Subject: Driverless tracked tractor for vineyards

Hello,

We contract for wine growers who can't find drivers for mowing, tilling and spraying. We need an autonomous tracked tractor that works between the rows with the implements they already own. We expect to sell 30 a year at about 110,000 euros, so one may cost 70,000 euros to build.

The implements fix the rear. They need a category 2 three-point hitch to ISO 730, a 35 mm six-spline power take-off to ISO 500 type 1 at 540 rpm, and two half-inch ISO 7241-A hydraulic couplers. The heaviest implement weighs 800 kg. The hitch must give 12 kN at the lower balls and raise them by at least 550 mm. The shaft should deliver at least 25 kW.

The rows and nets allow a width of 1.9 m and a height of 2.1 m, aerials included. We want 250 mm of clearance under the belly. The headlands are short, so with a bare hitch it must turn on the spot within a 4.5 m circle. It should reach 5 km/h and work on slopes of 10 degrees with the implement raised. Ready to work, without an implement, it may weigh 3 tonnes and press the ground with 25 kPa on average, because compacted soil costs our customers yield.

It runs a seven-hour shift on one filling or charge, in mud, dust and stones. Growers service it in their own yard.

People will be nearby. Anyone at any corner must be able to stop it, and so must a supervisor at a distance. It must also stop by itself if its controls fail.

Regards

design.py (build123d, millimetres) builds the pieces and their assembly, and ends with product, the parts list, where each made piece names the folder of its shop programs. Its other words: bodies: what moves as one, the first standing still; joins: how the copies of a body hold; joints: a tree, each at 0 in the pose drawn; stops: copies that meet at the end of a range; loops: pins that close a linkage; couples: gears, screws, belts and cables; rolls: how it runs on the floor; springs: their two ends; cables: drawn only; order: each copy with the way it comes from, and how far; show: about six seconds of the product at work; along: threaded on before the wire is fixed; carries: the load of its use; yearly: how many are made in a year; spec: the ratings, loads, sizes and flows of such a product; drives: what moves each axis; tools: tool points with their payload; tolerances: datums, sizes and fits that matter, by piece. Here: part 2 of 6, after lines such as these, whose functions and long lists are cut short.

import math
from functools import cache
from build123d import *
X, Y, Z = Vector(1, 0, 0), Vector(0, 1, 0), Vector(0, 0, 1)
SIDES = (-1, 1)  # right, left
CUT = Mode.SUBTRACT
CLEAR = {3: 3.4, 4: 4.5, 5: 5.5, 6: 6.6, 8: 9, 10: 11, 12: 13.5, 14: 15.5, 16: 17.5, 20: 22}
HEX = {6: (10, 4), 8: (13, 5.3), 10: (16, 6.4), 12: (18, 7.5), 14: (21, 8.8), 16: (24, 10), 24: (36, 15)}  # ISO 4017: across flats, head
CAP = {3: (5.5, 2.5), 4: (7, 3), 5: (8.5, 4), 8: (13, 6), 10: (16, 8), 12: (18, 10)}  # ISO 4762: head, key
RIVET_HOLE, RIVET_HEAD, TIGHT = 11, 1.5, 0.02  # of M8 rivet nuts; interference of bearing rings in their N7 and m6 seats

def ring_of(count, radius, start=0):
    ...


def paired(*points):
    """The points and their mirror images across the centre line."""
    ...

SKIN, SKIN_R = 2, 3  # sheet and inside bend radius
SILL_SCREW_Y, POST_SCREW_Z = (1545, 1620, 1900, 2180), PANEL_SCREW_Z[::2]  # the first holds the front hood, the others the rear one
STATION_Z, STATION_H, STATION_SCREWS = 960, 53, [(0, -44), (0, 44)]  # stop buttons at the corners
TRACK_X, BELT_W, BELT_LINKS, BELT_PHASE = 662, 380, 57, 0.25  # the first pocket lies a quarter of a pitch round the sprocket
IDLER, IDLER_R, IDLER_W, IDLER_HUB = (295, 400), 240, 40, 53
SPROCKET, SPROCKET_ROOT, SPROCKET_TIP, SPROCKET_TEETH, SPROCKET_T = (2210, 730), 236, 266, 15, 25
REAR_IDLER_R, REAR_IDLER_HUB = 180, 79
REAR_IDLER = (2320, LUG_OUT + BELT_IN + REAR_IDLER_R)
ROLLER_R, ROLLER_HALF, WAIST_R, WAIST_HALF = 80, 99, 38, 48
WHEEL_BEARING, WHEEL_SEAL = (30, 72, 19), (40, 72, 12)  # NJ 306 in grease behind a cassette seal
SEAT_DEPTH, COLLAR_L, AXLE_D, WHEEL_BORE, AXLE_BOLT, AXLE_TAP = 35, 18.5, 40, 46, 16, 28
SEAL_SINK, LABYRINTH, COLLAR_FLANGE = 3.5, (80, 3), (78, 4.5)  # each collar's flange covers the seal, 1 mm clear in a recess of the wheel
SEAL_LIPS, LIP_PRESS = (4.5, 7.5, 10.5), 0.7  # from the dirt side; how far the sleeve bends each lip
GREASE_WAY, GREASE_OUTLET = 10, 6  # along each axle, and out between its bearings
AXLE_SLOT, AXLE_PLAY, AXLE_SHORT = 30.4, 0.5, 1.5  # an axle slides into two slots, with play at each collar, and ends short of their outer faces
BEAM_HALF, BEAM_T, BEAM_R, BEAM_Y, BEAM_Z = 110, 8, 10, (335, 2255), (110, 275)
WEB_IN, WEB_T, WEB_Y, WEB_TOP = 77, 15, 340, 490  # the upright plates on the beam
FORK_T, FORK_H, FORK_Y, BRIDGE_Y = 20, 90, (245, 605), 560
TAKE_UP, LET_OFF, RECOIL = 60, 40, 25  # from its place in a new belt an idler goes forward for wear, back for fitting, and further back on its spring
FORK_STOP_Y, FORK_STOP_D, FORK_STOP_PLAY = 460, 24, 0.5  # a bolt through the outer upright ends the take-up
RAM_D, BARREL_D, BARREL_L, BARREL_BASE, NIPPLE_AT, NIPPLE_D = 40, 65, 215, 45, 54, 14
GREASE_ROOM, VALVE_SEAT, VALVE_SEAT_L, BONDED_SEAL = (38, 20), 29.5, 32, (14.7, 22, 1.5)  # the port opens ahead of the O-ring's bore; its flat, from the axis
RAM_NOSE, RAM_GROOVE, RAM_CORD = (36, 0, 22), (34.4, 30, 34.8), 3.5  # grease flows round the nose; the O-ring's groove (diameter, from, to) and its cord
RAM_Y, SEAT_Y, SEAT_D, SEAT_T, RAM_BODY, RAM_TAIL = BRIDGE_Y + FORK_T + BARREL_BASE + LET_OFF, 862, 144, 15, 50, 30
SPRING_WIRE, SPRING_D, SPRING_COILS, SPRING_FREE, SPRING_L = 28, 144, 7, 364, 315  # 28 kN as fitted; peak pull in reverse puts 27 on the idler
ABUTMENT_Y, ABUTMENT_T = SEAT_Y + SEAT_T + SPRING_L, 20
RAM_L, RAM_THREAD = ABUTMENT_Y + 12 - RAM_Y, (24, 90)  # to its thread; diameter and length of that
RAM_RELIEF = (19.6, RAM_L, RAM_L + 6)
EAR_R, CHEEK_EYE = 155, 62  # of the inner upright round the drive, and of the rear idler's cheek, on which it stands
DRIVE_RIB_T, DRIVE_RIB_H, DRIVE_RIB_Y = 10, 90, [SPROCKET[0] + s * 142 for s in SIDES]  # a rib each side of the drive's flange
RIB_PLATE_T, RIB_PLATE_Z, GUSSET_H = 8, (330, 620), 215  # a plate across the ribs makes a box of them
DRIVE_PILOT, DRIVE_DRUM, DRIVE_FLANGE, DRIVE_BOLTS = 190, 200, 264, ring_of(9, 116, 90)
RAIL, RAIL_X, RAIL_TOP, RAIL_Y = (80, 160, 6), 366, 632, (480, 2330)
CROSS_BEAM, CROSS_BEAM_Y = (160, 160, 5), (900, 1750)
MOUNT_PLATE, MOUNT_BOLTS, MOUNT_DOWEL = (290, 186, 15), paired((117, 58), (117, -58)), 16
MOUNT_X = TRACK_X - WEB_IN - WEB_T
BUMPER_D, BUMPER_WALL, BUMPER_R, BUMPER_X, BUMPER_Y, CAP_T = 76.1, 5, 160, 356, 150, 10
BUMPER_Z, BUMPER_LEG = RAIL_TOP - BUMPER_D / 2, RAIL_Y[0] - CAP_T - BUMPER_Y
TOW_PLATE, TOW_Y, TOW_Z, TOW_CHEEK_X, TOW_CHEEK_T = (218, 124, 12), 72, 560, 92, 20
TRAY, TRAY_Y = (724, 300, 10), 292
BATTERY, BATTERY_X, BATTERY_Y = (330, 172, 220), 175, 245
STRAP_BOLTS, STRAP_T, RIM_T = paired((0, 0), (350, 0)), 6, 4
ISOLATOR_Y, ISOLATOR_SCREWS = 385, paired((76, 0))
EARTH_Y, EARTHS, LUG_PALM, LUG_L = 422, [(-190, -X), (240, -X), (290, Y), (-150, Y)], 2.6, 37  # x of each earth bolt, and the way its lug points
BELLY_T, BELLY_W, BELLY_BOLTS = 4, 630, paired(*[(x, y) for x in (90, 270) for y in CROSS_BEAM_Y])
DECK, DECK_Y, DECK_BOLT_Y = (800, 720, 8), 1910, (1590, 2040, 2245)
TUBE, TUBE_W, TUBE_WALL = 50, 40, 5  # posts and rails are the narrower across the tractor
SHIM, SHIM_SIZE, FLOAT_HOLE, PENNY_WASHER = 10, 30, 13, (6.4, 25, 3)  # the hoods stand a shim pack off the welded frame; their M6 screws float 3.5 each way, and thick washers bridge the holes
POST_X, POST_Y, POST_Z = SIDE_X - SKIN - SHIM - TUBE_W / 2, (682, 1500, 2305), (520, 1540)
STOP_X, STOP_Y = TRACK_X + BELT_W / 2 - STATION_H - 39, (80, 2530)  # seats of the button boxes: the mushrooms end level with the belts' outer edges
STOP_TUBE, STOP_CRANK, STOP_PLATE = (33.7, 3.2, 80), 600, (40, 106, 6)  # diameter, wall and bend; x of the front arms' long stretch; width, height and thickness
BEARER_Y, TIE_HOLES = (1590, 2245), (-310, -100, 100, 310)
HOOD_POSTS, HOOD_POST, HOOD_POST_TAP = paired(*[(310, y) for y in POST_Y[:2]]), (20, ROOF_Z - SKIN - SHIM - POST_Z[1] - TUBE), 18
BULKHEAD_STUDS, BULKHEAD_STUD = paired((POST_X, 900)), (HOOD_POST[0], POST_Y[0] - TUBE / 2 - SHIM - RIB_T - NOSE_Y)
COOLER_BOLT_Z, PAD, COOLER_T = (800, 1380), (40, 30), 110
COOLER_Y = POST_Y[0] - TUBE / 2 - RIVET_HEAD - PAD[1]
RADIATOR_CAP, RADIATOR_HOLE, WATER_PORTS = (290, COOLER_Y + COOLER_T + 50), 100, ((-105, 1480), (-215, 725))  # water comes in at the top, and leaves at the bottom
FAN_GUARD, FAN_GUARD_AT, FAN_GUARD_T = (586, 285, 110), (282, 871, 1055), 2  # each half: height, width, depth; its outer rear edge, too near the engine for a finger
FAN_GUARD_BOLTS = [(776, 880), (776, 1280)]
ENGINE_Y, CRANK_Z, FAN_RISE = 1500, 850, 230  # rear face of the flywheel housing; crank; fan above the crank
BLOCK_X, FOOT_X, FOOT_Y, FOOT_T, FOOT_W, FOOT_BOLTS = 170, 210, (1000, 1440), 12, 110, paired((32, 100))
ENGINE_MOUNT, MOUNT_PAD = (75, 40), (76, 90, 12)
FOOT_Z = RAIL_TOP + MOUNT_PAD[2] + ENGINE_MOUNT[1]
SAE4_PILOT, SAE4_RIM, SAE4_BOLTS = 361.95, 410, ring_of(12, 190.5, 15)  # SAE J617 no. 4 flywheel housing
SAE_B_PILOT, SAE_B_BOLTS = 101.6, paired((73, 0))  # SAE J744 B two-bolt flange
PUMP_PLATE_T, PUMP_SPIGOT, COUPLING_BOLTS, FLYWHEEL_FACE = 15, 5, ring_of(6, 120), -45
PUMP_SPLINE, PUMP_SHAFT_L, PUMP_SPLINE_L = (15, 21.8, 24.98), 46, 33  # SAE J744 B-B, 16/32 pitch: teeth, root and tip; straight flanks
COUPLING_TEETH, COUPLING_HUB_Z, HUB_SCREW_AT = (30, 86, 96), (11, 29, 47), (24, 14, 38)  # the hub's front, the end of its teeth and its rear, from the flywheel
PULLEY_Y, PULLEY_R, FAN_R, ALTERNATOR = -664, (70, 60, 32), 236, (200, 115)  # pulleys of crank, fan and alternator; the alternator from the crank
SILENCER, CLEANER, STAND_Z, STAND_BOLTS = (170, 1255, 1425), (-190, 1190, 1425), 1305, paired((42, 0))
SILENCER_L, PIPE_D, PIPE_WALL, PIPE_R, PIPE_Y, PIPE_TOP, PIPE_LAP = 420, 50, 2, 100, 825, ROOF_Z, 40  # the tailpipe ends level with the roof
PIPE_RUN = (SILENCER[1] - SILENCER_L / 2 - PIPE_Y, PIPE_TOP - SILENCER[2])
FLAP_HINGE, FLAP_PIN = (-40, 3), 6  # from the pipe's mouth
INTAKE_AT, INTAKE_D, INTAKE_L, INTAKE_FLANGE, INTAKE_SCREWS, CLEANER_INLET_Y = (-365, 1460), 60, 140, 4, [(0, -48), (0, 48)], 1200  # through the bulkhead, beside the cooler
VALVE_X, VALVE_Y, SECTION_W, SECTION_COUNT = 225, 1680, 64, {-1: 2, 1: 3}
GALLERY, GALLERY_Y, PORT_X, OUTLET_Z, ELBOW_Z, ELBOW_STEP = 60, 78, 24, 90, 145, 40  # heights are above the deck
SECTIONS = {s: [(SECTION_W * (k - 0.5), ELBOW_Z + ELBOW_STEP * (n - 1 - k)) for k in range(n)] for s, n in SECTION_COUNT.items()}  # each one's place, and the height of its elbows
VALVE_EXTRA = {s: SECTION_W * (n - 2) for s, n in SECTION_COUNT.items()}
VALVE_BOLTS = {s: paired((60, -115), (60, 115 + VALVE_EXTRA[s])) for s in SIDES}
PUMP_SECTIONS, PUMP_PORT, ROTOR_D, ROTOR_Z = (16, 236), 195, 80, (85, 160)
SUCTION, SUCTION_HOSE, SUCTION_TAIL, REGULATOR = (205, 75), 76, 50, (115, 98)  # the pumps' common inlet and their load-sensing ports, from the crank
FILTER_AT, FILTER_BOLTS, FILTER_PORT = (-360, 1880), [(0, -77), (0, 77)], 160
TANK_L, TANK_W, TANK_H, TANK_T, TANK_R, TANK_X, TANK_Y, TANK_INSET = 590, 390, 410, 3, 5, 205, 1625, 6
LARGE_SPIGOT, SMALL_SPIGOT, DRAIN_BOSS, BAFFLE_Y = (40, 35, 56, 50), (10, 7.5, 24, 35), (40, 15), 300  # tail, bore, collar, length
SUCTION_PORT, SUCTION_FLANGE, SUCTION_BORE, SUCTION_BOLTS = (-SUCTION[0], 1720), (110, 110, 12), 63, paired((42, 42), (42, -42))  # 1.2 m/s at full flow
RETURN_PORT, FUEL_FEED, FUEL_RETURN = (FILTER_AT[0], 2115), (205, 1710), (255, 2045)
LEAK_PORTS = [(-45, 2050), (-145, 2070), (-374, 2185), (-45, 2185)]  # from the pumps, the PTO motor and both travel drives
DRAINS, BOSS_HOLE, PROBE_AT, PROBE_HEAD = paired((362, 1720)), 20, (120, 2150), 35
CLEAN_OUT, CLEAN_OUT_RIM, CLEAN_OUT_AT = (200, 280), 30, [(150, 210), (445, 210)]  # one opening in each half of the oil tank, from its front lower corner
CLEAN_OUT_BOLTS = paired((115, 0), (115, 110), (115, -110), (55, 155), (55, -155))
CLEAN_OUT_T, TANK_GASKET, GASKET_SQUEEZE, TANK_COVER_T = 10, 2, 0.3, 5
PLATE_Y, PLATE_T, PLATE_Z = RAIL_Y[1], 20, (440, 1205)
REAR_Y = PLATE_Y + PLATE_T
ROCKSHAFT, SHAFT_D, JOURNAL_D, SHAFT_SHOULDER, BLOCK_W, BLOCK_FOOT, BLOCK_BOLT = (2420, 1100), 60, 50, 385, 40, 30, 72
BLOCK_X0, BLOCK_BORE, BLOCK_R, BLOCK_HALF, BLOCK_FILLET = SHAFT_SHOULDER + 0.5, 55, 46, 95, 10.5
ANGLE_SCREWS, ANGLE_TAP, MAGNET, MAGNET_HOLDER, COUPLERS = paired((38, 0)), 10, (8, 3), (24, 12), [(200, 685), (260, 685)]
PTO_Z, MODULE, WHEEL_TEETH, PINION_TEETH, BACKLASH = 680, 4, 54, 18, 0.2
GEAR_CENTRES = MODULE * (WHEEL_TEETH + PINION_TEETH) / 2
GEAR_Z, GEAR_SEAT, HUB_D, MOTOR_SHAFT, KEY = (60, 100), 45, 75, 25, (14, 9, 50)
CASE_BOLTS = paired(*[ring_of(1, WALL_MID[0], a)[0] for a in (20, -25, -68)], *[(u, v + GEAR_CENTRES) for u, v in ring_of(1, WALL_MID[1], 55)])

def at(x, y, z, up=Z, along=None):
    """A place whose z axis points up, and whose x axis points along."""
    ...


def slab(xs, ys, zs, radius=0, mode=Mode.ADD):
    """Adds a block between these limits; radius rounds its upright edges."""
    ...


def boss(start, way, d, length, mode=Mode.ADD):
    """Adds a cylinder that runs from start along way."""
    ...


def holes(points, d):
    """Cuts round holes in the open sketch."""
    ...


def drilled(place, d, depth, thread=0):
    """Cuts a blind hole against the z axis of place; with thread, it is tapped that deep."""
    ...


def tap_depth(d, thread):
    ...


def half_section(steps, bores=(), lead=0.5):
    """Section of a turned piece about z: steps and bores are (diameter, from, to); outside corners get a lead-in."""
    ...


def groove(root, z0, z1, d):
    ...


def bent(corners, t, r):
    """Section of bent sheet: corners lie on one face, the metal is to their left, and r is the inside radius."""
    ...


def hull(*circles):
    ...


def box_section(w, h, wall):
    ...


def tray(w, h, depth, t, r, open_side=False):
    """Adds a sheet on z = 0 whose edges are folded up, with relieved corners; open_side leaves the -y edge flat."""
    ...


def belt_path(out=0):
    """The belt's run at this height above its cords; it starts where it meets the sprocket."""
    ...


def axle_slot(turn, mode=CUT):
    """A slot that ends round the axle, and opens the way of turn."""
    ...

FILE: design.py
def make_guide_lid():
    with BuildPart() as lid:
        with BuildSketch():
            Rectangle(2 * WEB_IN + WEB_T, 550, align=(Align.CENTER, Align.MAX))
        extrude(amount=BEAM_T)
    return lid.part


def make_gusset():
    """Across the beam's whole top, opposite the front drive rib."""
    width = 2 * WEB_IN + WEB_T
    with BuildPart() as gusset:
        with BuildSketch(Plane.XZ):
            Polygon((12, 0), (width, 0), (width, 20), (18, GUSSET_H), (0, GUSSET_H), (0, 12), align=None)
        extrude(amount=WEB_T / 2, both=True)
    return gusset.part


def drive_rib(*foot):
    """Stands on the back of the inner upright, from its foot to above the drive's axis; x points away from the upright."""
    top = SPROCKET[1] + 40
    with BuildPart() as rib:
        with BuildSketch(Plane.XZ):
            Polygon(*foot, *[(DRIVE_RIB_H - RIB_PLATE_T, z) for z in RIB_PLATE_Z], (15, top), (0, top), align=None)
        extrude(amount=DRIVE_RIB_T / 2, both=True)
    return rib.part


def make_front_drive_rib():
    """Its foot runs down the beam's wall."""
    wall, low = BEAM_HALF - WEB_IN - WEB_T, BEAM_Z[0] + 50
    return drive_rib((0, BEAM_Z[1] + 9), (wall, BEAM_Z[1] + 9 - wall), (wall, low), (wall + 12, low))


def make_rear_drive_rib():
    """Its foot runs down the rear idler's cheek."""
    cheek, step, low = BEAM_HALF - BEAM_T - WEB_IN - WEB_T, REAR_IDLER[1] + CHEEK_EYE - 4, REAR_IDLER[1] - 35
    return drive_rib((0, step), (cheek, step), (cheek, low), (cheek + 15, low))


def make_rib_plate():
    """Closes the box, and leaves the motor and its bolts free."""
    with BuildPart() as plate:
        with BuildSketch(Plane.YZ):
            with Locations((SPROCKET[0], sum(RIB_PLATE_Z) / 2)):
                Rectangle(DRIVE_RIB_Y[1] - DRIVE_RIB_Y[0], RIB_PLATE_Z[1] - RIB_PLATE_Z[0])
            holes([SPROCKET], DRIVE_FLANGE + 16)
        extrude(amount=RIB_PLATE_T / 2, both=True)
    return plate.part


def wheel_bores(half):
    seats = [(WHEEL_BEARING[1] - TIGHT, SEAT_DEPTH), LABYRINTH]
    return [(WHEEL_BORE, -half, half), *[(d, -half, depth - half) for d, depth in seats], *[(d, half - depth, half) for d, depth in seats]]


def make_roller():
    """Two treads that run on the rubber outside the guide horns."""
    with BuildPart() as roller:
        revolve(half_section([(2 * ROLLER_R, -ROLLER_HALF, ROLLER_HALF)], wheel_bores(ROLLER_HALF), 1), Axis.Z)
        with BuildSketch(Plane.XZ), Locations((ROLLER_R, 0)):
            Rectangle(2 * (ROLLER_R - WAIST_R), 2 * WAIST_HALF)
        revolve(axis=Axis.Z, mode=CUT)
    return roller.part


def idler_casting(radius, hub_half, stock=0):
    """Rim, web and hub with draft from the middle plane; stock lies on the tread and on the hub's ends."""
    rim, web, hub, half = radius + stock, 9, 58, IDLER_W / 2
    window = (radius - 28 - hub) / 2 - 25
    with BuildPart() as casting:
        with BuildSketch(Plane.XZ) as section:
            upper = [(0, hub_half + stock), (hub - 3 - stock / 15, hub_half + stock), (hub, web), (radius - 28, web), (radius - 24, half), (rim - 0.5 * bool(stock), half)]
            Polygon(*upper, *[(rim, 0)] * bool(stock), *[(r, -z) for r, z in upper[::-1]], align=None)
            fillet([v for v in section.vertices() if abs(abs(v.Y) - web) < 0.01], 6)
        revolve(axis=Axis.Z)
        for way in (Z, -Z):
            with Locations(*[at(u, v, 0, up=way) for u, v in ring_of(5, hub + 26 + window)]):
                Cone(window, window + 1, web + 1, align=(Align.CENTER, Align.CENTER, Align.MIN), mode=CUT)
    return casting.part


def idler_machining(radius, hub_half):
    return half_section([(2 * radius, -hub_half, hub_half)], wheel_bores(hub_half), 1)


def idler(radius, hub_half):
    with BuildPart() as wheel:
        add(idler_casting(radius, hub_half))
        revolve(idler_machining(radius, hub_half), Axis.Z, mode=Mode.INTERSECT)
    return wheel.part


def make_idler():
    return idler(IDLER_R, IDLER_HUB)


def make_rear_idler():
    return idler(REAR_IDLER_R, REAR_IDLER_HUB)


def axle_reach(half, wall):
    """From a wheel's middle to the outer face of the wall that holds its axle."""
    return half - SEAT_DEPTH + WHEEL_BEARING[2] + COLLAR_L + AXLE_PLAY + wall


def axle_blank(half, wall):
    shoulder, end = half - SEAT_DEPTH, axle_reach(half, wall) - AXLE_SHORT
    with BuildPart() as shaft:
        revolve(half_section([(WHEEL_BEARING[0], -end, end), (AXLE_D, -shoulder, shoulder)]), Axis.Z)
        for s in SIDES:
            drilled(at(0, 0, s * end, up=Z * s), AXLE_BOLT, tap_depth(AXLE_BOLT, AXLE_TAP), AXLE_TAP)
        Hole(GREASE_WAY / 2)
    return shaft.part


def axle(half, wall):
    """For a wheel of this half length. Its ends bear in the slots; their bolts only draw the walls onto the collars.

    Grease from the outer bolt's nipple comes out between the bearings, and drives dirt out through both seals.
    """
    with BuildPart() as shaft:
        add(axle_blank(half, wall))
        boss((0, 0, 0), X, GREASE_OUTLET, AXLE_D, CUT)
    return shaft.part


def make_roller_axle():
    return axle(ROLLER_HALF, BEAM_T)


def make_idler_axle():
    return axle(IDLER_HUB, FORK_T)


def make_rear_idler_axle():
    return axle(REAR_IDLER_HUB, FORK_T)


def make_seal_collar():
    """Carries the seal's sleeve, so that no lip runs on it; its flange keeps stones and twine off the seal."""
    flange = (COLLAR_FLANGE[0], COLLAR_L - COLLAR_FLANGE[1], COLLAR_L)
    with BuildPart() as collar:
        revolve(half_section([(WHEEL_SEAL[0], 0, COLLAR_L), flange], [(WHEEL_BEARING[0] + 0.1, 0, COLLAR_L)], 0.8), Axis.Z)
    return collar.part


def make_cassette_seal(sleeve):
    """The case turns with the wheel, and its three lips press on the hardened sleeve; the dirt is at z = 0."""
    bore, outside, width = WHEEL_SEAL
    track, flange = bore + 4, (outside - 6, 0, 3)
    with BuildPart() as seal:
        if sleeve:
            revolve(half_section([(track, 0, width), flange], [(bore, 0, width)], 0.3), Axis.Z)
        else:
            revolve(half_section([(outside, 0, width)], [(track + 8, 0, width), (flange[0] + 1, 0, flange[2] + 0.5)], 0.3), Axis.Z)
            for z in SEAL_LIPS:
                revolve(half_section([(track + 8, z, z + 1)], [(track - 2 * LIP_PRESS, z, z + 1)], 0), Axis.Z)
    return seal.part


def make_grease_bolt():
    head = HEX[AXLE_BOLT][1]
    with BuildPart() as bolt:
        add(make_bolt(AXLE_BOLT, 30))
        with Locations((0, 0, head)):
            add(make_screw_in(6, 1, 9, 11))
        with Locations((0, 0, head + 11)):
            Sphere(3.25)  # nipple, DIN 71412
        boss((0, 0, head), -Z, 4, head + 30, CUT)
    return bolt.part


def make_fork_arm():
    with BuildPart() as arm:
        with BuildSketch(Plane.YZ) as outline:
            with Locations((sum(FORK_Y) / 2 - IDLER[0], 0)):
                Rectangle(FORK_Y[1] - FORK_Y[0], FORK_H)
            chamfer(outline.vertices(), 6)
            axle_slot(180)
            ends = (FORK_STOP_Y - LET_OFF - RECOIL - 2, FORK_STOP_Y + TAKE_UP - FORK_STOP_PLAY)
            with Locations((sum(ends) / 2 - IDLER[0], 0)):
                SlotCenterToCenter(ends[1] - ends[0], FORK_STOP_D + 2 * FORK_STOP_PLAY, mode=CUT)  # for the stop bolt
        extrude(amount=FORK_T / 2, both=True)
    return arm.part


def make_fork_bridge():
    with BuildPart() as bridge:
        with BuildSketch(Plane.XZ):
            Rectangle(2 * (WEB_IN - 1 - FORK_T), FORK_H - 16)
            Circle(CLEAR[AXLE_BOLT] / 2, mode=CUT)
        extrude(amount=-FORK_T)
    return bridge.part


def grease_barrel_blank():
    with BuildPart() as barrel:
        bores = [(GREASE_ROOM[0], BARREL_BASE, BARREL_L), (RAM_D, BARREL_BASE + GREASE_ROOM[1], BARREL_L)]
        revolve(half_section([(BARREL_D, 0, BARREL_L)], bores, 0), Axis.Z)
        chamfer([e for e in barrel.edges().filter_by(GeomType.CIRCLE) if e.arc_center.Z in (0, BARREL_L)], 1)
        drilled(at(0, 0, 0, up=-Z), AXLE_BOLT, tap_depth(AXLE_BOLT, AXLE_TAP), AXLE_TAP)
    return barrel.part


def make_grease_barrel():
    """Grease pumped in ahead of the ram pushes the fork forward and tensions the belt; one turn of the valve bleeds it off."""
    with BuildPart() as barrel:
        add(grease_barrel_blank())
        slab((VALVE_SEAT, BARREL_D), (-BARREL_D, BARREL_D), (NIPPLE_AT - VALVE_SEAT_L / 2, NIPPLE_AT + VALVE_SEAT_L / 2), mode=CUT)  # seat of the valve's bonded seal
        boss((0, 0, NIPPLE_AT), X, NIPPLE_D, BARREL_D, CUT)
    return barrel.part


def make_grease_ram():
    """Ram, collar, spring guide and tail in one; the nut on the long tail draws the spring down and keeps its preload."""
    collar, stop = SEAT_Y - RAM_Y, ABUTMENT_Y - RECOIL - RAM_Y
    steps = [RAM_NOSE, (RAM_D - 0.1, RAM_NOSE[2], collar), (60, collar - 12, collar), (RAM_BODY + 0.04, collar, collar + 30), (RAM_BODY - 2, collar, stop), (RAM_TAIL, stop, RAM_L), (RAM_THREAD[0], RAM_L, RAM_L + RAM_THREAD[1])]
    with BuildPart() as ram:
        revolve(half_section(steps), Axis.Z)
        groove(*RAM_GROOVE, RAM_D)
        groove(*RAM_RELIEF, RAM_THREAD[0])
    return ram.part


def make_spring_seat():
    hub = SEAT_T + SPRING_WIRE + 2  # it centres the whole end coil
    with BuildPart() as seat:
        revolve(half_section([(SEAT_D, 0, SEAT_T), (SPRING_D - 2 * SPRING_WIRE - 3, 0, hub)], [(RAM_BODY, 0, hub)], 1), Axis.Z)
    return seat.part


def make_recoil_spring():
    with BuildPart() as spring:
        revolve(half_section([(SPRING_D, 0, SPRING_L)], [(SPRING_D - 2 * SPRING_WIRE, 0, SPRING_L)], 0), Axis.Z)
    return spring.part


def make_sprocket():
    """The belt's cores lie on the roots; the first tooth stands in the belt's first pocket."""
    with BuildPart() as sprocket:
        with BuildSketch(Plane.YZ) as outline:
            Circle(SPROCKET_ROOT)
            with PolarLocations(0, SPROCKET_TEETH, math.degrees(belt_path()[1][-1]) + 360 * BELT_PHASE / SPROCKET_TEETH):
                Polygon((SPROCKET_ROOT - 8, -27), (SPROCKET_TIP, -12), (SPROCKET_TIP, 12), (SPROCKET_ROOT - 8, 27), align=None)
            fillet(outline.vertices(), 8)
            Circle(DRIVE_DRUM / 2 + 0.25, mode=CUT)
            holes(DRIVE_BOLTS, CLEAR[14])
        extrude(amount=SPROCKET_T / 2, both=True)
    return sprocket.part


# The travel drive is sold whole: two-speed piston motor, spring-applied disc brake, planetary hub on taper bearings, face seal, Hall pickup.
# z points outward from the sprocket's middle, and x up.
DRIVE_TAPS = ring_of(len(DRIVE_BOLTS), math.hypot(*DRIVE_BOLTS[0]))


def make_drive_case():
    with BuildPart() as case:
        revolve(half_section([(DRIVE_FLANGE, -WEB_IN, -57), (DRIVE_PILOT, -125, -WEB_IN), (160, -165, -125), (128, -270, -165), (120, -57, 40)], [(40, -165, 40), (90, -250, -165)], 2), Axis.Z)
        slab((-55, 55), (-55, 55), (-305, -270), 10)  # port block
        for y in (-28, 28):
            boss((20, y, -305), -Z, 30, 18)
        boss((-28, 0, -305), -Z, 18, 14)  # brake release
        boss((55, 0, -288), X, 20, 14)  # leak oil
        boss((55, 0, -200), X, 18, 28)  # speed pickup
        for u, v in DRIVE_TAPS:
            boss((u, v, -WEB_IN), Z, 14, 20, CUT)
    return case.part


def make_drive_rotor():
    with BuildPart() as rotor:
        revolve(half_section([(89, -249.9, -165.1), (39.9, -170, 70)]), Axis.Z)
    return rotor.part


def make_drive_hub():
    with BuildPart() as hub:
        revolve(half_section([(DRIVE_DRUM, -56.9, 120), (DRIVE_FLANGE, -SPROCKET_T / 2 - 20, -SPROCKET_T / 2), (176, 120, 132)], [(120.1, -56.9, 40.1), (41, 40, 71)], 2), Axis.Z)
        for u, v in DRIVE_TAPS:
            boss((u, v, -SPROCKET_T / 2), -Z, 14, 20, CUT)
        with BuildSketch(Plane.XY.offset(132)), Locations((0, 0), (60, 0), (0, 60)):
            RegularPolygon(11, 6)  # oil plugs
        extrude(amount=6)
    return hub.part


# ---- Frames


def make_rail():
    """Built along z from its front end, with its top towards +y."""
    w, h, wall = RAIL
    with BuildPart() as rail:
        extrude(box_section(*RAIL), RAIL_Y[1] - RAIL_Y[0])
        for d, ys in ((CLEAR[12], FOOT_Y), (6, DECK_BOLT_Y)):
            for y in ys:
                boss((0, h / 2, y - RAIL_Y[0]), -Y, d, wall, CUT)
    return rail.part


def make_cross_beam():
    with BuildPart() as beam:
        extrude(box_section(*CROSS_BEAM), MOUNT_X - MOUNT_PLATE[2], both=True)
        for x in {x for x, _ in BELLY_BOLTS}:
            boss((0, -CROSS_BEAM[1] / 2, x), Y, RIVET_HOLE, CROSS_BEAM[2], CUT)
    return beam.part


def make_mount_plate():
    with BuildPart() as plate:
        with BuildSketch():
            RectangleRounded(*MOUNT_PLATE[:2], 12)
            holes(MOUNT_BOLTS, CLEAR[14])
            Circle(MOUNT_DOWEL / 2 + 0.25, mode=CUT)
        extrude(amount=MOUNT_PLATE[2])
    return plate.part


def make_mount_pad():
    with BuildPart() as pad:
        with BuildSketch():
            RectangleRounded(*MOUNT_PAD[:2], 10)
            Circle(6, mode=CUT)
        extrude(amount=MOUNT_PAD[2])
    return pad.part


def make_rail_cap():
    with BuildPart() as cap:
        with BuildSketch(Plane.XZ):
            RectangleRounded(RAIL[0] + 36, RAIL[1] + 20, 10)
            holes([(0, BUMPER_Z - RAIL_TOP + RAIL[1] / 2)], 12)  # vents the front tube
        extrude(amount=CAP_T)
    return cap.part


def make_front_tube():
    with BuildPart() as tube:
        with BuildLine():
            FilletPolyline((-BUMPER_X, BUMPER_LEG), (-BUMPER_X, 0), (BUMPER_X, 0), (BUMPER_X, BUMPER_LEG), radius=BUMPER_R)
        with BuildSketch(Plane((-BUMPER_X, BUMPER_LEG, 0), z_dir=-Y)):
            Circle(BUMPER_D / 2)
            Circle(BUMPER_D / 2 - BUMPER_WALL, mode=CUT)
        sweep()
    return tube.part


def make_tow_cheek():
    front, low = TOW_Y + TOW_PLATE[2] - BUMPER_Y, TOW_Z - TOW_PLATE[1] / 2 - BUMPER_Z
    with BuildPart() as cheek:
        with BuildSketch(Plane.YZ):
            Polygon((front, low), (-20, low), (-5, -55), (-5, 0), (-16, 0), (-16, 58), (front, 58), align=None)
            Circle(BUMPER_D / 2, mode=CUT)
        extrude(amount=TOW_CHEEK_T / 2, both=True)
    return cheek.part


def make_tow_plate():
    with BuildPart() as plate:
        with BuildSketch(Plane.XZ):
            RectangleRounded(*TOW_PLATE[:2], 4)
        extrude(amount=-TOW_PLATE[2])
    return plate.part


def make_battery_tray():
    with BuildPart() as plate:
        with BuildSketch():
            RectangleRounded(*TRAY[:2], 15)
            holes([(x, BATTERY_Y - TRAY_Y) for x, _ in STRAP_BOLTS], 8)
            holes([(x, EARTH_Y - TRAY_Y) for x, _ in EARTHS], 8)
            holes([(x, ISOLATOR_Y - TRAY_Y) for x, _ in ISOLATOR_SCREWS], 5)
        extrude(amount=TRAY[2])
    return plate.part


def make_battery_rim():
    with BuildPart() as rim:
        with BuildSketch():
            RectangleRounded(TRAY[0], BATTERY[1] + 26, 15)
            with Locations(*paired((BATTERY_X, 0))):
                RectangleRounded(BATTERY[0] + 0.6, BATTERY[1] + 0.6, 3, mode=CUT)
            holes(STRAP_BOLTS, CLEAR[8])
        extrude(amount=RIM_T)
    return rim.part


def make_battery_strap():
    with BuildPart() as strap:
        with BuildSketch():
            RectangleRounded(TRAY[0], 34, 8)
            holes(STRAP_BOLTS, CLEAR[8])
        extrude(amount=STRAP_T)
    return strap.part


def make_belly_plate():
    front, rear = CROSS_BEAM_Y[0] - 110, CROSS_BEAM_Y[1] + 90
    with BuildPart() as plate:
        extrude(Plane.YZ * bent([(rear, 0), (front, 0), (front - 300, 175)], BELLY_T, 6), BELLY_W / 2, both=True)
        with Locations(*BELLY_BOLTS):
            Hole(CLEAR[8] / 2)
        with Locations((0, ENGINE_Y - 300)):
            Hole(45)  # reaches the sump's drain plug
    return plate.part

def make_deck():
    with BuildPart() as deck:
        with BuildSketch():
            RectangleRounded(*DECK[:2], 15)
            holes(paired(*[(RAIL_X, y - DECK_Y) for y in DECK_BOLT_Y]), CLEAR[6])
            holes([(s * VALVE_X + u, VALVE_Y + v - DECK_Y) for s in SIDES for u, v in VALVE_BOLTS[s]], 8)
            holes([(FILTER_AT[0], FILTER_AT[1] + v - DECK_Y) for _, v in FILTER_BOLTS], 6)
            with Locations((0, DECK[1] / 2)):
                RectangleRounded(210, 540, 30, mode=CUT)  # the PTO motor comes out downward
        extrude(amount=DECK[2])
    return deck.part


def make_post():
    """The face towards +x takes the screws of the rear hood, or a stop arm; the two beside it take the cooler's pads."""
    with BuildPart() as post:
        extrude(box_section(TUBE_W, TUBE, TUBE_WALL), POST_Z[1] - POST_Z[0])
        for z in POST_SCREW_Z:
            boss((TUBE_W / 2, 0, z - POST_Z[0]), -X, 6, TUBE_WALL, CUT)
        for z in COOLER_BOLT_Z:
            boss((0, TUBE / 2, z - POST_Z[0]), -Y, RIVET_HOLE, TUBE, CUT)
    return post.part


def make_top_rail():
    with BuildPart() as rail:
        extrude(box_section(TUBE_W, TUBE, TUBE_WALL), POST_Y[2] - POST_Y[0] + TUBE)
    return rail.part


def make_sill_rail():
    start = POST_Y[1] + TUBE / 2
    with BuildPart() as rail:
        extrude(box_section(TUBE_W, TUBE, TUBE_WALL), POST_Y[2] - POST_Y[1] - TUBE)
        for y in SILL_SCREW_Y:
            boss((TUBE_W / 2, 0, y - start), -X, 6, TUBE_WALL, CUT)
    return rail.part


def make_cross_tie():
    with BuildPart() as tie:
        extrude(box_section(TUBE, TUBE, TUBE_WALL), POST_X - TUBE_W / 2, both=True)
        for x in TIE_HOLES:
            boss((TUBE / 2, 0, x), -X, RIVET_HOLE, TUBE_WALL, CUT)
    return tie.part


def hood_stud(d, length):
    """Carries the front hood and the nose, so that the side panels come off alone."""
    with BuildPart() as post:
        boss((0, 0, 0), Z, d, length)
        drilled(at(0, 0, length), 6, tap_depth(6, HOOD_POST_TAP), HOOD_POST_TAP)
    return post.part


def make_hood_post():
    return hood_stud(*HOOD_POST)


def make_bulkhead_stud():
    return hood_stud(*BULKHEAD_STUD)


def stop_arm(*corners):
    """A tube with square bends, from its root at the origin to a stop plate."""
    d, wall, r = STOP_TUBE
    points = [Vector(c) for c in ((0, 0), *corners)]
    ways = [(b - a).normalized() for a, b in zip(points, points[1:])]
    with BuildPart() as arm:
        with BuildLine():
            start = points[0]
            for corner, before, after in zip(points[1:], ways, ways[1:]):
                Line(start, corner - before * r)
                ThreePointArc(corner - before * r, corner + (after - before) * (r * (1 - math.sqrt(0.5))), corner + after * r)
                start = corner + after * r
            Line(start, points[-1])
        with BuildSketch(Plane((0, 0, 0), z_dir=ways[0])):
            Circle(d / 2)
            Circle(d / 2 - wall, mode=CUT)
        sweep()
    return arm.part


def make_front_stop_arm():
    """Out from the front post, forward over the belt, and out again."""
    root, forward = POST_X + TUBE_W / 2, STOP_Y[0] - POST_Y[0]
    return stop_arm((STOP_CRANK - root, 0), (STOP_CRANK - root, forward), (STOP_X - STOP_PLATE[2] - root, forward))


def make_rear_stop_arm():
    """Back from the rear plate, under the hood's edge, and out behind the sprocket."""
    back = STOP_Y[1] - REAR_Y
    return stop_arm((0, back), (STOP_X - STOP_PLATE[2] - POST_X, back))


def make_stop_plate():
    with BuildPart() as plate:
        with BuildSketch():
            RectangleRounded(*STOP_PLATE[:2], 4)
            holes(STATION_SCREWS, 5)
        extrude(amount=-STOP_PLATE[2])
    return plate.part


def make_shim_pack():
    """Leaves are added or taken out until the pack fills the gap; its slot opens towards +x."""
    with BuildPart() as pack:
        with BuildSketch():
            RectangleRounded(SHIM_SIZE, SHIM_SIZE, 3)
            SlotCenterPoint((SHIM_SIZE / 2, 0), (0, 0), CLEAR[6], mode=CUT)
        extrude(amount=-SHIM)
    return pack.part


def make_rear_plate():
    """Carries the hitch and the power take-off."""
    motor_z = PTO_Z + GEAR_CENTRES
    with BuildPart() as plate:
        with BuildSketch(Plane.XZ):
            with Locations((0, sum(PLATE_Z) / 2)):
                RectangleRounded(2 * POST_X + TUBE_W - 4, PLATE_Z[1] - PLATE_Z[0], 15)
            with Locations(*paired((200, 1005))):
                RectangleRounded(190, 290, 40, mode=CUT)
            with Locations((0, motor_z)):
                add(sae_b_outline(2.5), mode=CUT)  # the motor's flange passes through, and seats on the gear case
            holes([(u, PTO_Z + v) for u, v in CASE_BOLTS], 10)
            holes(paired(*[(BLOCK_X0 + BLOCK_W / 2, ROCKSHAFT[1] + s * BLOCK_BOLT) for s in SIDES]), 16)
            holes(COUPLERS, 20)
        extrude(amount=-PLATE_T)
    return plate.part


# ---- Engine, hydraulics and tanks; the engine's pieces lie as in the tractor, about the crank at the housing's rear face

ENGINE_PLACE = at(0, ENGINE_Y, CRANK_Z)
FOOT_TAPS = [(s * FOOT_X, y + u - ENGINE_Y, FOOT_Z + v - CRANK_Z) for s in SIDES for y in FOOT_Y for u, v in FOOT_BOLTS]
STAND_TAPS = [(x + u, y - ENGINE_Y, STAND_Z - CRANK_Z) for x, y, _ in (SILENCER, CLEANER) for u, _ in STAND_BOLTS]


def make_engine():
    """Four-cylinder diesel, 55 kW at 2600 rpm."""
    stand = STAND_Z - CRANK_Z
    with BuildPart() as engine:
        slab((-BLOCK_X, BLOCK_X), (-620, -115), (-110, 40), 20)  # crankcase
        slab((-125, 125), (-600, -150), (-245, -110), 35)  # sump
        slab((-115, 115), (-620, -115), (40, 270), 20)  # cylinders
        slab((-125, 125), (-615, -110), (270, 360), 15)  # head
        slab((-85, 85), (-595, -130), (360, 425), 30)  # rocker cover
        boss((-30, -540, 425), Z, 55, 22)  # oil filler
        boss((0, 0, 0), -Y, SAE4_RIM, 120)  # flywheel housing
        boss((0, -620, FAN_RISE), -Y, 100, 14)  # water pump
        boss((-175, -570, 305), Y, 70, 400)  # inlet manifold
        boss((165, -570, 300), Y, 56, 400)  # exhaust manifold
        for k in range(4):
            y = -540 + 112 * k
            boss((-175, y, 305), X, 44, 60)
            boss((165, y, 300), -X, 40, 50)
            boss((45, y, 425), Z, 20, 16)  # injectors
        slab((165, 250), (-330, -260), (270, 330), 15)  # exhaust outlet
        for y in FOOT_Y:
            slab((-FOOT_X, FOOT_X), (y - ENGINE_Y - 50, y - ENGINE_Y + 50), (-100, -40))  # pads for the feet
        ax, az = ALTERNATOR
        boss((ax, -610, az), Y, 135, 150)  # alternator
        slab((110, ax + 64), (-620, -610), (az - 48, az + 48))  # its bracket, which closes the fan guard's slot
        boss((ax - 45, -605, az - 65), Y, 34, 110)  # the bolt on which it swings to tension the belt
        slab((ax - 14, ax + 14), (-604, -590), (az + 55, az + 95))  # its ear, clamped to a slotted stay
        slab((110, ax + 45), (-610, -604), (az + 70, az + 100))
        slab((ax - 25, ax + 30), (-610, -604), (az + 80.5, az + 89.5), mode=CUT)
        boss((ax, -604, az + 85), -Y, 16, 12)
        boss((-190, -330, 85), Y, 100, 215)  # starter
        boss((-185, -260, 158), Y, 55, 125)
        boss((-115, -500, 110), -X, 90, 135)  # oil filter
        boss((-160, -410, 130), Z, 84, 125)  # fuel filter
        slab((-160, -100), (-430, -390), (225, 250))
        for x, y, _ in (SILENCER, CLEANER):  # stands
            slab((x - 58, x + 58), (y - ENGINE_Y - 20, y - ENGINE_Y + 20), (300, stand), 8)
        boss((0, 0, 0), -Y, SAE4_PILOT + 0.1, 95, CUT)
        boss((0, 0, 0), -Y, 60, 640, CUT)
        for x, z in ((0, FAN_RISE), ALTERNATOR):
            boss((x, -640, z), Y, 25, 80, CUT)
        boss((ax, -610, az), -Y, 36, 10, CUT)
        for u, v in SAE4_BOLTS:
            boss((u, 0, v), -Y, 10, 22, CUT)
        for x, y, z in FOOT_TAPS:
            boss((x, y, z), X * -math.copysign(1, x), 12, 24, CUT)
        for place in STAND_TAPS:
            boss(place, -Z, 8, 18, CUT)
    return engine.part


def pulley(radius):
    boss((0, PULLEY_Y - 12, 0), Y, 2 * radius, 24)
    for y in (PULLEY_Y - 12, PULLEY_Y + 9):
        boss((0, y, 0), Y, 2 * radius + 10, 3)


def make_crankshaft():
    with BuildPart() as crank:
        boss((0, FLYWHEEL_FACE, 0), -Y, 320, 49.9)  # flywheel
        boss((0, FLYWHEEL_FACE, 0), -Y, 59.9, FLYWHEEL_FACE - PULLEY_Y)
        boss((0, -620.1, 0), -Y, 80, 20)
        pulley(PULLEY_R[0])
        for u, v in COUPLING_BOLTS:
            boss((u, FLYWHEEL_FACE, v), -Y, 8, 20, CUT)
    return crank.part


def make_fan():
    with BuildPart() as fan:
        pulley(PULLEY_R[1])
        boss((0, -565, 0), -Y, 24.9, 130)
        boss((0, -634.1, 0), -Y, 50, 60)
        boss((0, -690, 0), -Y, 150, 44)
        with Locations(*[Rotation(0, 360 * k / 7, 0) * Location((0, -712, 150), (0, 0, 22)) for k in range(7)]):
            Box(95, 4, 180)
        boss((0, 0, 0), -Y, 2 * FAN_R, ENGINE_Y, Mode.INTERSECT)
    return fan.part


def make_alternator_pulley():
    with BuildPart() as rotor:
        pulley(PULLEY_R[2])
        boss((0, -565, 0), -Y, 24.9, 115)
        boss((0, -610.1, 0), -Y, 32, 45)
    return rotor.part


def make_fan_belt():
    with BuildPart() as belt:
        with BuildSketch(Plane.XZ.offset(-PULLEY_Y)):
            for out, mode in ((5, Mode.ADD), (0, CUT)):
                add(hull((0, 0, PULLEY_R[0] + out), (*ALTERNATOR, PULLEY_R[2] + out), (0, FAN_RISE, PULLEY_R[1] + out)), mode=mode)
        extrude(amount=8, both=True)
    return belt.part


def make_engine_foot():
    """An angle on the mount, whose top is the origin; its upright leg lies against the engine's pad."""
    reach = RAIL_X - FOOT_X
    with BuildPart() as foot:
        extrude(Plane.XZ * bent([(-reach, FOOT_BOLTS[0][1] + 28), (-reach, 0), (36, 0)], FOOT_T, 20), FOOT_W / 2, both=True)
        boss((0, 0, 0), Z, CLEAR[12], FOOT_T, CUT)
        for u, v in FOOT_BOLTS:
            boss((-reach, u, v), X, CLEAR[12], FOOT_T, CUT)
    return foot.part


def make_buffer(d, height, thread, stud):
    """Rubber bonded between a stud plate and a tapped plate."""
    with BuildPart() as buffer:
        revolve(half_section([(thread, -stud, 0), (d, 0, 3), (d - 4, 3, height - 3), (d, height - 3, height)], [(thread, height - 1.6 * thread, height)]), Axis.Z)
    return buffer.part


def make_engine_mount():
    """The rubber is captive in a steel cup, which stops the engine after 3 mm each way; the fan has 16 to its shroud."""
    d, height = ENGINE_MOUNT
    with BuildPart() as mount:
        revolve(half_section([(12, -37, 0), (d, 0, 28), (d - 22, 28, 31), (d, 31, height)], [(12, height - 19, height)], 1), Axis.Z)
    return mount.part


def toothed(count, root, tip, play=0):
    """Section of a spline, grown by play."""
    pitch = math.pi * (root + tip) / 2 / count
    foot, top = 0.36 * pitch + play, 0.16 * pitch + play
    with BuildSketch(mode=Mode.PRIVATE) as section:
        Circle(root / 2 + play)
        with PolarLocations(0, count):
            Polygon((root / 2 - 0.3, -foot), (tip / 2 + play, -top), (tip / 2 + play, top), (root / 2 - 0.3, foot), align=None)
    return section.sketch


def make_coupling():
    """The flange on the flywheel; the hub's crowned teeth slide into it. z points to the pump."""
    with BuildPart() as coupling:
        revolve(half_section([(264, 0, 10), (130, 0, COUPLING_HUB_Z[1])], lead=1), Axis.Z)
        extrude(toothed(*COUPLING_TEETH, 0.03), COUPLING_HUB_Z[1], mode=CUT)
        with Locations(*COUPLING_BOLTS):
            Hole(CLEAR[8] / 2)
    return coupling.part


def make_coupling_hub():
    """Slit, and drawn tight on the pump's splines by its screw; it passes through the pump plate's bore."""
    (front, neck, rear), (x, seat, z) = COUPLING_HUB_Z, HUB_SCREW_AT
    with BuildPart() as hub:
        extrude(Plane.XY.offset(front) * toothed(*COUPLING_TEETH), neck - front)
        boss((0, 0, neck), Z, 80, rear - neck)
        extrude(toothed(*PUMP_SPLINE, 0.01), rear, mode=CUT)
        slab((0, COUPLING_TEETH[2]), (-0.5, 0.5), (front, rear), mode=CUT)
        for start, way, d in ((seat, Y, CAP[10][0] + 1), (0, Y, CLEAR[10]), (0, -Y, 10)):
            boss((x, start, z), way, d, 40, CUT)
    return hub.part


def pump_plate_blank():
    with BuildPart() as plate:
        revolve(half_section([(SAE4_RIM, 0, PUMP_PLATE_T), (SAE4_PILOT - 0.05, -PUMP_SPIGOT, 0)], [(SAE_B_PILOT + 0.05, -PUMP_SPIGOT, PUMP_PLATE_T)], 0), Axis.Z)
        chamfer(plate.edges().group_by(Axis.Z)[0], 1)
    return plate.part


def make_pump_plate():
    with BuildPart() as plate:
        add(pump_plate_blank())
        with BuildSketch():
            with Locations(*SAE4_BOLTS):
                Circle(CLEAR[10] / 2)
        extrude(amount=PUMP_PLATE_T, mode=CUT)
        with Locations(*SAE_B_BOLTS):
            Hole(6)
    return plate.part


def sae_b_outline(margin=0):
    with BuildSketch(mode=Mode.PRIVATE) as outline:
        add([hull((0, 0, 62 + margin), (u, 0, 16 + margin)) for u, _ in SAE_B_BOLTS])
    return outline.sketch


def sae_b_flange():
    """Adds the flange on z = 0, with its pilot below."""
    with BuildSketch(mode=Mode.PRIVATE) as flange:
        add(sae_b_outline())
        holes(SAE_B_BOLTS, CLEAR[12])
    extrude(flange.sketch, 16)
    boss((0, 0, 0), -Z, SAE_B_PILOT, 9)


def shaft_room():
    revolve(half_section([(MOTOR_SHAFT + 0.1, -9, ROTOR_Z[0]), (ROTOR_D + 1, *ROTOR_Z)], lead=0), Axis.Z, mode=CUT)


def make_pumps():
    """Two load-sensing piston pumps of 45 cm3 in line, one for each valve group, with their elbows and their suction manifold."""
    drop = CRANK_Z - RAIL_TOP - DECK[2] - GALLERY
    with BuildPart() as pumps:
        sae_b_flange()
        for z in PUMP_SECTIONS:
            boss((0, 0, z), Z, 112, 60)
            slab((-75, 75), (-80, 80), (z + 55, z + 170), 35)
            slab((-80, 80), (-70, 70), (z + 170, z + 220), 12)  # port plate
            slab((-25, 25), (80, 115), (z + 70, z + 160), 6)  # regulator
            slab((-20, 20), (-drop - 20, -70), (z + PUMP_PORT - 20, z + PUMP_PORT + 20), 8)  # pressure
            boss((80, 0, z + PUMP_PORT), X, 50, 36)  # suction
        front, rear = (z + PUMP_PORT for z in PUMP_SECTIONS)
        riser = Vector(SUCTION) - Vector(116, 0)
        boss((116, 0, front - 36), Z, 68, rear - front + 72)
        boss((116, 0, rear), riser.normalized(), 64, riser.length)
        boss((*SUCTION, rear + 36), -Z, SUCTION_HOSE, 36 + SUCTION_TAIL)
        shaft_room()
    return pumps.part


def rotor_shaft(out):
    """Adds the shaft of a pump or motor, with its cylinder block."""
    revolve(half_section([(MOTOR_SHAFT - 0.02, -out, ROTOR_Z[0] + 1), (ROTOR_D, ROTOR_Z[0] + 0.1, ROTOR_Z[1] - 0.1)], lead=1), Axis.Z)


def make_pump_shaft():
    with BuildPart() as shaft:
        rotor_shaft(PUMP_SHAFT_L - PUMP_SPLINE_L)
        extrude(Plane.XY.offset(-PUMP_SHAFT_L) * toothed(*PUMP_SPLINE), PUMP_SPLINE_L)
    return shaft.part


def make_keyed_shaft(out, key):
    with BuildPart() as shaft:
        rotor_shaft(out)
        slab((0, MOTOR_SHAFT / 2 + 3), (-4, 4), (2 - out, 2 + key - out))
    return shaft.part


def make_cooler():
    """Water and oil cores, one behind the other, about the fan's axis; the cores end on y = 0. Water falls from tank to tank; oil makes two passes."""
    lows = [z - CRANK_Z - FAN_RISE for z in COOLER_BOLT_Z]
    with BuildPart() as cooler:
        slab((-320, 320), (-COOLER_T, 0), (-320, 370))
        for z0, z1 in ((-380, -320), (370, 430)):
            slab((-325, 325), (-118, 4), (z0, z1), 20)
        with Locations((0, -COOLER_T / 2, 25)), GridLocations(16, 1, 39, 1):
            Box(10, COOLER_T, 680, mode=CUT)
        slab((-320, 320), (0, 22), (-318, 330))
        boss((0, 22, 0), Y, 520, 50)  # shroud
        boss((0, 0, 0), Y, 505, 74, CUT)
        for s in SIDES:
            for z in lows:
                slab((s * 314, s * 324), (-COOLER_T - 4, -20), (z - 25, z + 25))
                slab((s * 315, s * (POST_X + 20)), (-COOLER_T - 4, -COOLER_T), (z - 25, z + 25))
                boss((s * POST_X, -COOLER_T, z), -Y, CLEAR[8], 4, CUT)
            boss((s * 270, 4, -350), Y, 42, 30)  # oil
            inside = FAN_GUARD_AT[0] - FAN_GUARD_T
            for y, z in FAN_GUARD_BOLTS:
                slab((s * (inside - 14), s * inside), (22, 54), (z - CRANK_Z - FAN_RISE - 12, z - CRANK_Z - FAN_RISE + 12))
                boss((s * inside, y - COOLER_Y - COOLER_T, z - CRANK_Z - FAN_RISE), X * -s, 6, 14, CUT)
        for x, z in WATER_PORTS:
            boss((x, 4, z - CRANK_Z - FAN_RISE), Y, 36, 30)
        neck = RADIATOR_CAP[1] - COOLER_Y - COOLER_T
        boss((RADIATOR_CAP[0], 4, 400), Y, 36, neck - 4)
        boss((RADIATOR_CAP[0], neck, 380), Z, 50, 55)  # filler neck and cap, under a plug in the roof
    return cooler.part


def fan_guard(alternator):
    """Half of a slotted box round the fan and its belt; x points down, y outward and z forward."""
    height, width, depth = FAN_GUARD
    centre_line, level = width / 2 - FAN_GUARD_AT[0], FAN_GUARD_AT[2] - CRANK_Z - ALTERNATOR[1]
    rows = [15 * k for k in range(-18, 19)]
    with BuildPart() as guard:
        tray(*FAN_GUARD, FAN_GUARD_T, SKIN_R, open_side=True)
        with BuildSketch():
            with Locations(*[(u, centre_line + v) for u in rows for v in (118, 222) if not alternator or abs(u - level) > 40]):
                SlotOverall(96, 10, rotation=90)
            with Locations(*[(FAN_GUARD_AT[2] - z, centre_line) for z in (CRANK_Z, CRANK_Z + FAN_RISE)]):
                Circle(55)
            if alternator:  # the guard slides over its shaft, and leaves it room to swing
                SlotCenterPoint((level, centre_line), (level, centre_line + ALTERNATOR[0] + 15), 60)
        extrude(amount=FAN_GUARD_T, mode=CUT)
        with BuildSketch(Plane.XZ.offset(-width / 2)):
            with Locations(*[(u, 42) for u in rows]):
                SlotOverall(58, 10, rotation=90)
            with Locations(*[(FAN_GUARD_AT[2] - z, FAN_GUARD_AT[1] - y) for y, z in FAN_GUARD_BOLTS]):
                Circle(CLEAR[6] / 2)
        extrude(amount=FAN_GUARD_T, mode=CUT)
    return guard.part


def make_left_fan_guard():
    return fan_guard(True)


def make_right_fan_guard():
    with BuildPart() as guard:
        add(mirror(fan_guard(False), Plane.YZ, mode=Mode.PRIVATE))
    return guard.part


def canister(d, length, centre):
    """Adds a drum along y, in a band on a foot that is bolted to the engine."""
    drop = centre[2] - STAND_Z
    revolve(at(0, 0, 0, up=Y) * half_section([(d, -length / 2, length / 2)], lead=12), Axis.Y)
    boss((0, -18, 0), Y, d + 6, 36)
    slab((-22, 22), (-18, 18), (-drop, -d / 2 + 5))
    slab((-56, 56), (-18, 18), (-drop, 6 - drop), 6)
    for u, _ in STAND_BOLTS:
        boss((u, 0, -drop), Z, CLEAR[8], 6, CUT)


def make_silencer():
    with BuildPart() as silencer:
        canister(170, SILENCER_L, SILENCER)
        boss((0, -SILENCER_L / 2, 0), -Y, PIPE_D + 6, PIPE_LAP)
        boss((0, -SILENCER_L / 2, 0), -Y, PIPE_D, PIPE_LAP, CUT)
        boss((45, -50, -50), -Z, 52, 55)  # inlet
    return silencer.part


def make_air_cleaner():
    elbow = Vector(INTAKE_AT[0], CLEANER_INLET_Y + 60, INTAKE_AT[1]) - Vector(CLEANER)
    with BuildPart() as cleaner:
        canister(165, 360, CLEANER)
        boss((0, 120, 0), Y, 178, 30)  # lid
        boss((15, -120, -60), -Z, 56, 45)  # outlet
        boss(elbow, X, INTAKE_D, -elbow.X)  # inlet, with its elbow turned forward
        boss(elbow, -Y, INTAKE_D, 60)
        with Locations(elbow):
            Sphere(INTAKE_D / 2 + 2)
    return cleaner.part


def make_air_intake():
    """A flanged hose tail with a screen in its mouth; z points forward."""
    with BuildPart() as intake:
        with BuildSketch():
            add([hull((0, 0, INTAKE_D / 2 + 10), (u, v, 10)) for u, v in INTAKE_SCREWS])
            holes(INTAKE_SCREWS, CLEAR[5])
        extrude(amount=INTAKE_FLANGE)
        boss((0, 0, 0), -Z, INTAKE_D, INTAKE_L)
        boss((0, 0, INTAKE_FLANGE - 1), -Z, INTAKE_D - 4, INTAKE_L + INTAKE_FLANGE, CUT)
        with BuildSketch():
            with GridLocations(9, 9, 7, 7):
                Rectangle(8, 8)
            Circle(INTAKE_D / 2 - 2, mode=Mode.INTERSECT)
        extrude(amount=INTAKE_FLANGE, mode=CUT)
    return intake.part


def make_tailpipe():
    with BuildPart() as pipe:
        with BuildLine():
            FilletPolyline((0, 0, 0), (0, -PIPE_RUN[0], 0), (0, -PIPE_RUN[0], PIPE_RUN[1]), radius=PIPE_R)
        with BuildSketch(Plane.XZ):
            Circle(PIPE_D / 2)
            Circle(PIPE_D / 2 - PIPE_WALL, mode=CUT)
        sweep()
    return pipe.part


def make_flap_clamp():
    """A band round the pipe's mouth, which is z = 0, with the two ears and the pin of the hinge."""
    y, z = FLAP_HINGE
    with BuildPart() as clamp:
        boss((0, 0, -2), -Z, PIPE_D + 4, 20)
        slab((-4, 4), (0, PIPE_D / 2 + 16), (-19, -5))  # lugs of the band's screw
        boss((-9, PIPE_D / 2 + 9, -12), X, 9, 18)
        with BuildSketch(Plane.YZ):
            Polygon((-20, -22), (-20, -3), (y + 8, -3), (y + 8, z + 6), (y - 7, z + 6), (y - 7, -8), (y + 8, -22), align=None)
        extrude(amount=3.6, both=True)
        slab((-1.6, 1.6), (y - 8, -PIPE_D / 2 - 2), (-22, z + 6), mode=CUT)
        boss((-5, y, z), X, FLAP_PIN, 10)
        boss((0, 0, 0), -Z, PIPE_D, 22, CUT)
    return clamp.part


def make_rain_flap():
    """Its tail partly balances it: the exhaust blows it open, and it falls shut when the engine stops."""
    y, z = FLAP_HINGE
    with BuildPart() as flap:
        boss((0, 0, 0), Z, PIPE_D + 8, 1.5)
        slab((-1.5, 1.5), (y - 32, 15), (0, z + 5))
        boss((-1.5, y, z), X, FLAP_PIN + 6, 3)
        slab((-8, 8), (y - 38, y - 24), (-2, z + 5), 2)
        boss((-2, y, z), X, FLAP_PIN + 0.1, 4, CUT)
    return flap.part


def make_valve_group(side):
    """Proportional sections with relief, load-holding and anti-cavitation valves; ports that aren't used are capped."""
    extra = VALVE_EXTRA[side]
    back = 98 + extra
    with BuildPart() as group:
        slab((-72, 72), (-130, 130 + extra), (0, 20), 6)
        slab((-48, 48), (-98, back), (20, 115), 4)
        for y, height in SECTIONS[side]:
            boss((-112, y, GALLERY), X, 44, 224)  # solenoids
            for s in SIDES:
                slab((s * 68, s * 100), (y - 14, y + 14), (80, 108), 3)  # plugs
                slab((s * PORT_X - 16, s * PORT_X + 16), (y - 16, y + 16), (115, height + 16), 6)  # elbows on the work ports
        for y in (-GALLERY_Y, GALLERY_Y + extra):
            boss((-68, y, GALLERY), X, 32, 136)  # pressure
        boss((side * 68, -GALLERY_Y, GALLERY), X * side, 38, 44)  # dump valve, open without current
        slab((side * 72, side * 96), (-GALLERY_Y - 14, -GALLERY_Y + 14), (76, 108), 3)
        for s in SIDES:
            boss((s * PORT_X, back, GALLERY), Y, 36, 20)  # tank
            boss((s * 32, back, 100), Y, 14, 8)  # brake release
        boss((PORT_X, -98, OUTLET_Z), -Y, 42, 20)  # tank
        boss((0, -GALLERY_Y, 115), Z, 14, 10)  # load signal
        for u, v in VALVE_BOLTS[side]:
            boss((u, v, 0), Z, CLEAR[8], 20, CUT)
    return group.part


def make_return_filter():
    with BuildPart() as oil_filter:
        slab((-36, 36), (-88, 88), (0, 9), 10)
        slab((-25, 25), (-30, 30), (9, FILTER_PORT - 30), 8)
        slab((-40, 40), (-50, 50), (FILTER_PORT - 30, FILTER_PORT + 30), 10)
        revolve(half_section([(96, FILTER_PORT + 30, FILTER_PORT + 190)], lead=8), Axis.Z)
        boss((0, -68, FILTER_PORT), Y, 52, 136)
        for u, v in FILTER_BOLTS:
            boss((u, v, 0), Z, CLEAR[6], 9, CUT)
    return oil_filter.part


def spigot_seat(size):
    return size[2] - 10


def tank_shell(side, ports):
    """Bottom and ends in one U, with every port in the bottom. A tank is coated outside only, and flushed after its leak test."""
    with BuildPart() as shell:
        extrude(Plane.YZ * bent([(0, TANK_H), (0, 0), (TANK_L, 0), (TANK_L, TANK_H)], TANK_T, TANK_R), TANK_W / 2, both=True)
        for d, places in (*ports, (BOSS_HOLE, [DRAINS[side > 0]])):
            for x, y in places:
                boss((x - side * TANK_X, y - TANK_Y, 0), Z, d + 0.5, TANK_T, CUT)
    return shell.part


def make_fuel_tank():
    return tank_shell(1, [(BOSS_HOLE, [FUEL_FEED]), (spigot_seat(SMALL_SPIGOT), [FUEL_RETURN])])


def make_oil_tank():
    return tank_shell(-1, [(SUCTION_BORE, [SUCTION_PORT]), (spigot_seat(LARGE_SPIGOT), [RETURN_PORT]), (spigot_seat(SMALL_SPIGOT), LEAK_PORTS)])


def make_tank_side():
    with BuildPart() as side:
        with BuildSketch(Plane.YZ) as outline:
            with Locations((TANK_T, TANK_T)):
                Rectangle(TANK_L - 2 * TANK_T, TANK_H - TANK_T, align=Align.MIN)
            fillet(outline.vertices().group_by(Axis.Y)[0], TANK_R)
        extrude(amount=TANK_T / 2, both=True)
    return side.part


def make_cleanout_side():
    """The oil tank's outer side; its covers come off through the rear hood's window."""
    with BuildPart() as side:
        add(make_tank_side())
        with BuildSketch(Plane.YZ), Locations(*CLEAN_OUT_AT):
            RectangleRounded(*CLEAN_OUT, 20)
        extrude(amount=TANK_T, both=True, mode=CUT)
    return side.part


def cleanout_plate(t, bolt, opening=True):
    with BuildPart() as plate:
        with BuildSketch():
            RectangleRounded(*(size + 2 * CLEAN_OUT_RIM for size in CLEAN_OUT), 20 + CLEAN_OUT_RIM)
            if opening:
                RectangleRounded(*CLEAN_OUT, 20, mode=CUT)
            holes(CLEAN_OUT_BOLTS, bolt)
        extrude(amount=t)
    return plate.part


def make_cleanout_flange():
    """Welded on round both edges; the tank's side closes its threads, so that no oil reaches them."""
    return cleanout_plate(CLEAN_OUT_T, 8)


def make_tank_gasket():
    return cleanout_plate(TANK_GASKET, CLEAR[8])


def make_tank_cover():
    return cleanout_plate(TANK_COVER_T, CLEAR[8], False)


def make_tank_baffle():
    """Stands between returns and suction: oil passes through its middle and over its top, and its corners let water and sludge run to the drain."""
    with BuildPart() as baffle:
        with BuildSketch(Plane.XZ) as outline:
            with Locations((0, TANK_T)):
                Rectangle(TANK_W - 2 * TANK_INSET - TANK_T, TANK_H - 110, align=(Align.CENTER, Align.MIN))
            chamfer(outline.vertices().group_by(Axis.Y)[0], 30)
            holes(paired((0, 190), (120, 190)), 70)
        extrude(amount=TANK_T / 2, both=True)
    return baffle.part
